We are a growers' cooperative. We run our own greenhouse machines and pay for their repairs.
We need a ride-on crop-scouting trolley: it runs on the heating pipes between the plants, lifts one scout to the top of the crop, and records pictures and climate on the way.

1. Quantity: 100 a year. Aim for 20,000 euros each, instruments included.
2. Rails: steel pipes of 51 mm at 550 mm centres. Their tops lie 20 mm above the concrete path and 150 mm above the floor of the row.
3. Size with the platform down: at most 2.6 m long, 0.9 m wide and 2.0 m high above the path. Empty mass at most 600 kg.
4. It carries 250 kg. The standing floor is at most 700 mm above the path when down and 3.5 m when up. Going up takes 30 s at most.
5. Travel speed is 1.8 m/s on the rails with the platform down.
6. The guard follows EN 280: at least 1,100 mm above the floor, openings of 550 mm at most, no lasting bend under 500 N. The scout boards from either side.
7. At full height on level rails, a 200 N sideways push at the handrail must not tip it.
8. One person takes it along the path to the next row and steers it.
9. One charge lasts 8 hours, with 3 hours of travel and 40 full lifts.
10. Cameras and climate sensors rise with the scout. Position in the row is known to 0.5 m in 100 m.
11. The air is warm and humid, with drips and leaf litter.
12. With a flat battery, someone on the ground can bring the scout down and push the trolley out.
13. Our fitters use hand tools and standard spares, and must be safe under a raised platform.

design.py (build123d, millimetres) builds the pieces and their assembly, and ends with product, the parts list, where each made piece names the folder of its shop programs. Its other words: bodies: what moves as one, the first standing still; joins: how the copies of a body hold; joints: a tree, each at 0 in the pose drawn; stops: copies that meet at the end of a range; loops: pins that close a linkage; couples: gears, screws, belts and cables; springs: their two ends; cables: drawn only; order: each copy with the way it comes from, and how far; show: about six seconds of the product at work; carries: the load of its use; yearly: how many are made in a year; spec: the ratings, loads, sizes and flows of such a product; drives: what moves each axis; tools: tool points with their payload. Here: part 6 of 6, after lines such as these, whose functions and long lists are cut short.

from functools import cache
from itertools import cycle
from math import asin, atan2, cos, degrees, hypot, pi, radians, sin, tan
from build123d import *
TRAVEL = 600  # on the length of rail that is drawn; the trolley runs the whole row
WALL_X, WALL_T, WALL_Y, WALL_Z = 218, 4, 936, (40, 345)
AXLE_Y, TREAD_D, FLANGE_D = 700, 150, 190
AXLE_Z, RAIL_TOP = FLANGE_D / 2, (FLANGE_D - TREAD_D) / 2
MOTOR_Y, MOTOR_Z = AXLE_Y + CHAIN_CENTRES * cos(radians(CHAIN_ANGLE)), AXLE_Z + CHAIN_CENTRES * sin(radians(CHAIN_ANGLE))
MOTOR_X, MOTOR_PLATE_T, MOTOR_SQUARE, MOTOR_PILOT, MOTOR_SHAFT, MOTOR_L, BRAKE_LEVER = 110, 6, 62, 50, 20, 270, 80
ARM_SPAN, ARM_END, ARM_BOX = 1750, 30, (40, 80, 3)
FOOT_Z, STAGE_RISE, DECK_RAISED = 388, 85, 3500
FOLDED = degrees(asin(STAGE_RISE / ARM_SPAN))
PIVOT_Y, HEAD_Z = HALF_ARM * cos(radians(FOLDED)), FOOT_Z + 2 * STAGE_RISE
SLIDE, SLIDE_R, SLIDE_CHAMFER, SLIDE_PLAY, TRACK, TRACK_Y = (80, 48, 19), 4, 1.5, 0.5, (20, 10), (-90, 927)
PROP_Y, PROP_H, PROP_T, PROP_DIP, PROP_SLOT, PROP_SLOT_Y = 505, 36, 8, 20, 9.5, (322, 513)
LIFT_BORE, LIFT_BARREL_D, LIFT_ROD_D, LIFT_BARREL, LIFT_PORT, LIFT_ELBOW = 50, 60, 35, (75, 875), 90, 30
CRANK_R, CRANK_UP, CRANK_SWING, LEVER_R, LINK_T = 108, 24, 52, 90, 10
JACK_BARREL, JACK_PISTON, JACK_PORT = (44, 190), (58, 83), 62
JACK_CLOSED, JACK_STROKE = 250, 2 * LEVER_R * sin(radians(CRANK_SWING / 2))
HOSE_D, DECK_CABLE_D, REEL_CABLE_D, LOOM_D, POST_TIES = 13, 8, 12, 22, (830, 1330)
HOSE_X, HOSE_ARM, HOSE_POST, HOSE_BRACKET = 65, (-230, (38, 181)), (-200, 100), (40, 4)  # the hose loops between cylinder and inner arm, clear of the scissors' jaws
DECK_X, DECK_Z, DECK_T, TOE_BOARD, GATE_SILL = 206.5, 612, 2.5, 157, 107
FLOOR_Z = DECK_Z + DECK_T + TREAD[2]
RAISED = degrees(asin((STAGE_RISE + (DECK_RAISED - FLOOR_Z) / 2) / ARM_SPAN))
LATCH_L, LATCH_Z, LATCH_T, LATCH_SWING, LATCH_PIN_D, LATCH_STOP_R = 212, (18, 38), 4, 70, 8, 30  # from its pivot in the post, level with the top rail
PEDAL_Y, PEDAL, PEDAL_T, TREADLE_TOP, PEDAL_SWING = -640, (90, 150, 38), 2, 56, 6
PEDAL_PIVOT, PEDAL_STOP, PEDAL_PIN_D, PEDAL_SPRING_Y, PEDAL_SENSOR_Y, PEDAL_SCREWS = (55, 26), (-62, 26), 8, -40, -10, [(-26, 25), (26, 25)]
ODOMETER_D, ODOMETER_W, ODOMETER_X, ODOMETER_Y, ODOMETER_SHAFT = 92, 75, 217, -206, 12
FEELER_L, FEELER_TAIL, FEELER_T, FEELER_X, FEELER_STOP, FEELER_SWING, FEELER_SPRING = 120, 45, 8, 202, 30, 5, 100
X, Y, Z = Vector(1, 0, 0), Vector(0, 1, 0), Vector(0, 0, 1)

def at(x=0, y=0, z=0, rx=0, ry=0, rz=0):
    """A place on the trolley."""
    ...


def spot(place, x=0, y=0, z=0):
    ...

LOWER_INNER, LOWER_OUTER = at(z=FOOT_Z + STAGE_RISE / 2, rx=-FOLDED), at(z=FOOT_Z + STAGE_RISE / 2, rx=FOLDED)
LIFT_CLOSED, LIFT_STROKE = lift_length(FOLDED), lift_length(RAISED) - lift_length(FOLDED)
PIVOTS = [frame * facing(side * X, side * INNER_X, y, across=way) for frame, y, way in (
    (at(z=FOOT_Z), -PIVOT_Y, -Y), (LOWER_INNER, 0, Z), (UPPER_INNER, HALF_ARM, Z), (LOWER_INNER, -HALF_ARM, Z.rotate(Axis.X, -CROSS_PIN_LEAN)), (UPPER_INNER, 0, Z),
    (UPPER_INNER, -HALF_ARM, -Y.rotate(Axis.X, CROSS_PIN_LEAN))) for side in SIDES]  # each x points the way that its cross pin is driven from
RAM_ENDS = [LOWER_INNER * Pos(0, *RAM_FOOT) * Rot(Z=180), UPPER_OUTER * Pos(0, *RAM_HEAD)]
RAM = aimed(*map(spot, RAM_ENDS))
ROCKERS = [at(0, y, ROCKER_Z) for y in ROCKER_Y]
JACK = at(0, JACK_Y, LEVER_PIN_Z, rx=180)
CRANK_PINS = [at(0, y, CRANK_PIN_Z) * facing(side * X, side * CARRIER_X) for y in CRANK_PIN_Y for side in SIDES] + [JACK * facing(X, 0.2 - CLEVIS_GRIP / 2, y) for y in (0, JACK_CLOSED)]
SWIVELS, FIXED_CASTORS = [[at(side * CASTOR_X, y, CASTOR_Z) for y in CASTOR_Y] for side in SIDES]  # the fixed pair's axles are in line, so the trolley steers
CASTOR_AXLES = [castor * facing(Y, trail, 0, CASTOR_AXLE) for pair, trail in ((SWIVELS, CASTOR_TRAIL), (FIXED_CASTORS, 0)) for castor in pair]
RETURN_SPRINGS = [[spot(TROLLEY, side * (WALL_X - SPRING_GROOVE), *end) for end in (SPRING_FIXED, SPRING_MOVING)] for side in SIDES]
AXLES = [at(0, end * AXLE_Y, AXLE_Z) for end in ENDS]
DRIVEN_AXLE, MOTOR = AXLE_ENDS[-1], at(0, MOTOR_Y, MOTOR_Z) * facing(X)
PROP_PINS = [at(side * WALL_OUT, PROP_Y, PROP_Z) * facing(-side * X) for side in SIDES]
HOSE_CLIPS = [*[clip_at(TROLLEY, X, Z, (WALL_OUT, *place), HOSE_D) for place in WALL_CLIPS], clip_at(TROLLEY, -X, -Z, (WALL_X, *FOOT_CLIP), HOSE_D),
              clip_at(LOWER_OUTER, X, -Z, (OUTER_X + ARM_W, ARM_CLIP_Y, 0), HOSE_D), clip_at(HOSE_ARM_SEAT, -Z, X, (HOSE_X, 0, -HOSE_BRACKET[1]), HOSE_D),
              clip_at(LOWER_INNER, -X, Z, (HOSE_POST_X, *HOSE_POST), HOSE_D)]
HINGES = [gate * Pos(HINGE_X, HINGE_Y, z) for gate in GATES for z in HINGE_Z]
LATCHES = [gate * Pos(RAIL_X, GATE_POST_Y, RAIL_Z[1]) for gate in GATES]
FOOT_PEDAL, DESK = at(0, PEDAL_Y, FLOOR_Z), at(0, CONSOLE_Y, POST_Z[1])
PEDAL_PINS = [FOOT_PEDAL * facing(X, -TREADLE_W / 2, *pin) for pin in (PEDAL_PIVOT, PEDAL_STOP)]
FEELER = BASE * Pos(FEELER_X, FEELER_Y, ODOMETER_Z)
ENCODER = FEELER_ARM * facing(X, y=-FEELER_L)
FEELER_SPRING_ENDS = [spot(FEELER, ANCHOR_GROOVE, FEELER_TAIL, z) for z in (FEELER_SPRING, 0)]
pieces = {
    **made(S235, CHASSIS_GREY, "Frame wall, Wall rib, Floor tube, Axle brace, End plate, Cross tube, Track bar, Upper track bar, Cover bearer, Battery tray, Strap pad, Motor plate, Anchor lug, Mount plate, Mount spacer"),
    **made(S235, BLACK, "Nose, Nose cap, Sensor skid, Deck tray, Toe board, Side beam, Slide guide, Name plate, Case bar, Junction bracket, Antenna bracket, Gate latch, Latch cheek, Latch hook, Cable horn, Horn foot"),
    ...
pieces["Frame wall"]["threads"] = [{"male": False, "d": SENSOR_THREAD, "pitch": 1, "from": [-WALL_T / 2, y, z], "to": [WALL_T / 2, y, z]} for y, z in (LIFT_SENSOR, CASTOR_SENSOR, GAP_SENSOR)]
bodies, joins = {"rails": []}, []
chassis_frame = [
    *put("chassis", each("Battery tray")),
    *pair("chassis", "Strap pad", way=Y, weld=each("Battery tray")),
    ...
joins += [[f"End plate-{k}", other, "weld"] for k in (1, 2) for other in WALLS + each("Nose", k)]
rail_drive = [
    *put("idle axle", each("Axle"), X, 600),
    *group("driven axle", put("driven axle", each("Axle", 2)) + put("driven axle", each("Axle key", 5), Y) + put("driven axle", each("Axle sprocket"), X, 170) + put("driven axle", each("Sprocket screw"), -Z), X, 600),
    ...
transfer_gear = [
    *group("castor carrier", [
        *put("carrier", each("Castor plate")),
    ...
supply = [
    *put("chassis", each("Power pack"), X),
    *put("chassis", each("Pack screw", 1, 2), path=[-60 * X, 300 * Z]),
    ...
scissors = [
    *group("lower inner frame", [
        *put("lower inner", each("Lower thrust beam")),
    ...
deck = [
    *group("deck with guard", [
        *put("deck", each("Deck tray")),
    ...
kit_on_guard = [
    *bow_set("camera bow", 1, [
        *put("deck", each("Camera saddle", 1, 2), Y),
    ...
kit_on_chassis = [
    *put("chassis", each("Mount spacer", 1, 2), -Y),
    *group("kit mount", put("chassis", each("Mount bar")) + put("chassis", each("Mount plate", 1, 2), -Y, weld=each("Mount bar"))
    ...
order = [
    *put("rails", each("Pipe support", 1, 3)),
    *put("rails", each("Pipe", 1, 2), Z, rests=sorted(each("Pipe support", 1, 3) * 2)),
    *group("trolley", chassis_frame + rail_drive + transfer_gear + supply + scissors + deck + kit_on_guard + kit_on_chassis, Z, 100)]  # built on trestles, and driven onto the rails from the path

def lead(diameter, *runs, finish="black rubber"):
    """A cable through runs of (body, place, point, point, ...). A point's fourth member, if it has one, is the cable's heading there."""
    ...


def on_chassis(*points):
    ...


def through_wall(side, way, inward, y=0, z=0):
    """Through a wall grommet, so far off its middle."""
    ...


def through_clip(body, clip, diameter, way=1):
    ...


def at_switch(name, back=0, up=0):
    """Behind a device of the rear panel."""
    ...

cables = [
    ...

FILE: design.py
    lead(5, on_chassis((MOTOR_X - MOTOR_L + 61, MOTOR_Y - BRAKE_LEVER, MOTOR_Z, X), (-20, 786, 196), (26, 828, 240), (*at_switch("brake"), Y))),  # pull cable of the brake
    lead(HOSE_D, on_chassis((338, 285, 203), (338, 400, 210), (325, 570, 226), *through_wall(1, 3, True, -2, -4), (150, 664, 252), (85, 667, 292)), ("transfer barrel", JACK, (34, JACK_PORT, 0))),  # hose to the transfer cylinder
    lead(HOSE_D, on_chassis((338, 175, 203), (336, 40, 205), (300, -35, 210), (240, -108, 232)), *[through_clip("chassis", clip, HOSE_D) for clip in HOSE_CLIPS[:2]],
         on_chassis((234, -510, 230), (220, -560, 225), (207, -608, 237)), through_clip("chassis", HOSE_CLIPS[2], HOSE_D), on_chassis((208, -755, 252, -Y), (203, -832, 328, Z)),
         ("lower outer", LOWER_OUTER, (196, -755, 10, Y)), through_clip("lower outer", HOSE_CLIPS[3], HOSE_D),
         ("lower outer", LOWER_OUTER, (194, -500, -28), (178, -420, -53), (120, -340, -53), (72, -272, -55)), through_clip("lower outer", HOSE_CLIPS[4], HOSE_D, -1), ("lower outer", LOWER_OUTER, (HOSE_X, -110, -54, Y)),
         ("lower inner", LOWER_INNER, (HOSE_X, -20, 28, Z), (HOSE_X, -100, 104, -Y)), through_clip("lower inner", HOSE_CLIPS[5], HOSE_D, -1),
         ("lower inner", LOWER_INNER, (HOSE_X, -355, 154, -Y), (HOSE_X, -420, 95, -Z)), ("lift barrel", RAM, (HOSE_X, 165, 26, -Y - 2 * Z), (HOSE_X, LIFT_PORT + LIFT_ELBOW, 0, -Y)))]  # hose to the lift cylinder, with a free loop at each of the three pivots


# ---------------------------------------------------------------- motion
def hinge(name, on, moves, place, axis=X, **more):
    return {"name": name, "type": "hinge", "on": on, "moves": moves, "at": spot(place), "axis": list(axis), **more}


def slide(name, on, moves, place, axis, **more):
    return {**hinge(name, on, moves, place, axis, **more), "type": "slide"}


def loop(first, second, place):
    return {"between": [first, second], "at": spot(place), "axis": list(X)}


GATE_SIDES = ("right", "left")
OPENING, SLIDE_RUN = RAISED - FOLDED, 2 * PIVOT_Y - ARM_SPAN * cos(radians(RAISED))
product = {
    "name": "Crop-scouting pipe-rail trolley",
    "yearly": 100,
    "pieces": pieces,
    "bodies": bodies,
    "joins": joins,
    "joints": [
        slide("travel", "rails", "chassis", at(z=RAIL_TOP), -Y, range=[-TRAVEL, TRAVEL], lifts_off=True),
        hinge("driven axle", "chassis", "driven axle", AXLES[1]),
        hinge("idle axle", "chassis", "idle axle", AXLES[0]),
        hinge("motor", "chassis", "motor shaft", MOTOR * Pos(Z=MOTOR_X)),
        hinge("scissor foot", "chassis", "lower outer", PIVOTS[0], range=[0, OPENING]),
        hinge("lower cross", "lower outer", "lower inner", PIVOTS[2], range=[-2 * OPENING, 0]),
        hinge("far knee", "lower outer", "upper inner", PIVOTS[4], range=[-2 * OPENING, 0]),
        hinge("near knee", "lower inner", "upper outer", PIVOTS[6], range=[0, 2 * OPENING]),
        hinge("scissor head", "upper inner", "deck", PIVOTS[10], range=[0, OPENING]),
        slide("lower slides", "chassis", "lower slides", at(0, PIVOT_Y, FOOT_Z), -Y, range=[0, SLIDE_RUN]),
        slide("upper slides", "deck", "upper slides", at(0, PIVOT_Y, HEAD_Z), -Y, range=[0, SLIDE_RUN]),
        hinge("lift cylinder foot", "lower inner", "lift barrel", RAM_ENDS[0]),
        slide("lift", "lift barrel", "lift rod", RAM * Pos(Y=LIFT_BARREL[1]), RAM.y_axis.direction, range=[0, LIFT_STROKE]),
        hinge("far rocker", "chassis", "far rocker", ROCKERS[1], range=[0, CRANK_SWING]),
        hinge("near rocker", "chassis", "near rocker", ROCKERS[0], range=[0, CRANK_SWING]),
        hinge("carrier", "far rocker", "carrier", CRANK_PINS[2], range=[-CRANK_SWING, 0]),
        hinge("transfer cylinder foot", "chassis", "transfer barrel", JACK),
        slide("transfer", "transfer barrel", "transfer rod", JACK * Pos(Y=JACK_CLOSED / 2), -Y, range=[0, JACK_STROKE]),
        *[hinge(f"swivel {k}", "carrier", f"swivel {k}", castor, Z) for k, castor in enumerate(SWIVELS, 1)],
        *[hinge(f"castor wheel {k}", f"swivel {k}" if k < 3 else "carrier", f"castor wheel {k}", axle, Y) for k, axle in enumerate(CASTOR_AXLES, 1)],
        *[hinge(f"{name} latch", "deck", f"{name} latch", latch, -latch.x_axis.direction, range=[0, LATCH_SWING]) for name, latch in zip(GATE_SIDES, LATCHES)],
        *[hinge(f"{name} gate", "deck", f"{name} gate", HINGES[2 * k - 2], Z, range=[0, 90], after={f"{name} latch": LATCH_SWING}, holds_by=[f"Latch hook-{k}", f"Gate loop-{k}"])
          for k, name in enumerate(GATE_SIDES, 1)],  # let go, a gate is shut by the springs in its hinges
        *[hinge(f"{name} prop", "chassis", f"{name} prop", pin, range=[0, 180 + PROP_DIP], after={"lift": LIFT_STROKE}) for name, pin in zip(("left", "right"), PROP_PINS)],
        hinge("pedal", "deck", "treadle", PEDAL_PINS[0], range=[0, PEDAL_SWING]),
        hinge("measuring arm", "chassis", "measuring arm", FEELER, range=[-FEELER_SWING, 0]),  # off the rail it drops as far again
        hinge("measuring wheel", "measuring arm", "measuring wheel", ENCODER)],
    "loops": [
        loop("upper inner", "upper outer", PIVOTS[8]),
        loop("lower inner", "lower slides", at(WALL_X - SLIDE[2] / 2, PIVOT_Y, FOOT_Z)),
        loop("upper outer", "upper slides", at(DECK_X - SLIDE[2] / 2, PIVOT_Y, HEAD_Z)),
        loop("lift rod", "upper outer", RAM_ENDS[1]),
        loop("carrier", "near rocker", CRANK_PINS[0]),
        loop("transfer rod", "far rocker", CRANK_PINS[5])],
    "couples": [  # power runs the other way, from the motor by chain and axle to the travel
        {"follows": "driven axle", "drive": "travel", "between": ["Rail wheel-3", "Pipe-1"], "friction": True, "ratio": 360 / (pi * TREAD_D)},
        {"follows": "idle axle", "drive": "travel", "between": ["Rail wheel-1", "Pipe-1"], "friction": True, "ratio": 360 / (pi * TREAD_D)},
        {"follows": "measuring wheel", "drive": "travel", "between": ["Measuring wheel-1", "Pipe-2"], "friction": True, "ratio": 360 / (pi * ODOMETER_D)},
        {"follows": "motor", "drive": "driven axle", "between": ["Motor sprocket-1", "Axle sprocket-1"], "belt": "Chain-1"}],
    "stops": [
        {"joint": "right gate", "at": 0, "between": ["Gate loop-1", "Gate stop-1"]},
        {"joint": "left gate", "at": 0, "between": ["Gate loop-2", "Gate stop-2"]},
        *[{"joint": f"{name} latch", "at": angle, "between": [f"Latch cheek-{2 * k}", f"Latch pin-{2 * k}"]} for k, name in enumerate(GATE_SIDES, 1) for angle in (0, LATCH_SWING)],
        {"joint": "lift", "at": 0, "between": ["Inner arm-1", "Rest pad-1"]},
        *[{"joint": f"{name} prop", "at": angle, "between": [f"Service prop-{k}", bar]} for k, name in enumerate(("left", "right"), 1) for angle, bar in ((0, f"Upper track bar-{k}"), (180 + PROP_DIP, f"Track bar-{k}"))],
        {"joint": "pedal", "at": 0, "between": ["Treadle-1", "Pedal pin-2"]},
        {"joint": "pedal", "at": PEDAL_SWING, "between": ["Treadle-1", "Pedal pin-2"]},
        {"joint": "measuring arm", "at": -FEELER_SWING, "between": ["Measuring arm-1", "Arm stop screw-1"]},
        {"joint": "measuring arm", "at": 0, "between": ["Measuring wheel-1", "Pipe-2"]}],
    "springs": [
        *[{"copy": f"Return spring-{k}", "from": ["chassis", fixed], "to": ["carrier", moving]} for k, (fixed, moving) in enumerate(RETURN_SPRINGS, 1)],
        {"copy": "Measuring spring-1", "from": ["chassis", FEELER_SPRING_ENDS[0]], "to": ["measuring arm", FEELER_SPRING_ENDS[1]]},
        {"copy": "Pedal spring-1", "from": ["deck", spot(FOOT_PEDAL, 0, PEDAL_SPRING_Y, PEDAL_T)], "to": ["treadle", spot(FOOT_PEDAL, 0, PEDAL_SPRING_Y, TREADLE_TOP - PEDAL_T)]}],
    "drives": [
        {"joint": "travel", "by": ["Gearmotor-1", "Gearmotor shaft-1"], "rated": 180, "peak": 450, "speed": 1810, "brake": True},  # 1.18 N m x 13 x 0.9 on a 75 radius
        {"joint": "lift", "by": ["Lift cylinder-1", "Lift rod-1"], "rated": 35000, "peak": 39000, "speed": 30, "brake": True},  # 180 and 200 bar; the brake of each cylinder is a seat valve
        {"joint": "transfer", "by": ["Transfer cylinder-1", "Transfer rod-1"], "rated": 14400, "peak": 16000, "speed": 27, "brake": True}],
    "tools": [{"on": "Tread plate-1", "at": spot(at(z=FLOOR_Z)), "payload_kg": 250}],
    "carries": [{"on": ["Tread plate-1"], "newtons": 2450}],
    "cables": cables,
    "order": order,
    "show": [
        {"move": {"right latch": LATCH_SWING}, "seconds": 0.4},
        {"move": {"right gate": 85, "transfer": JACK_STROKE}, "seconds": 1},
        {"move": {"right gate": 0, "transfer": 0}, "seconds": 1},
        {"move": {"right latch": 0}, "seconds": 0.3},
        {"move": {"pedal": PEDAL_SWING, "travel": TRAVEL}, "seconds": 1.2},
        {"move": {"lift": LIFT_STROKE}, "seconds": 1.8},
        {"move": {"travel": 0}, "seconds": 1.2},
        {"move": {"pedal": 0, "lift": 0}, "seconds": 1.6}],
    "spec": {"grams": 474000, "volts": 24},
}
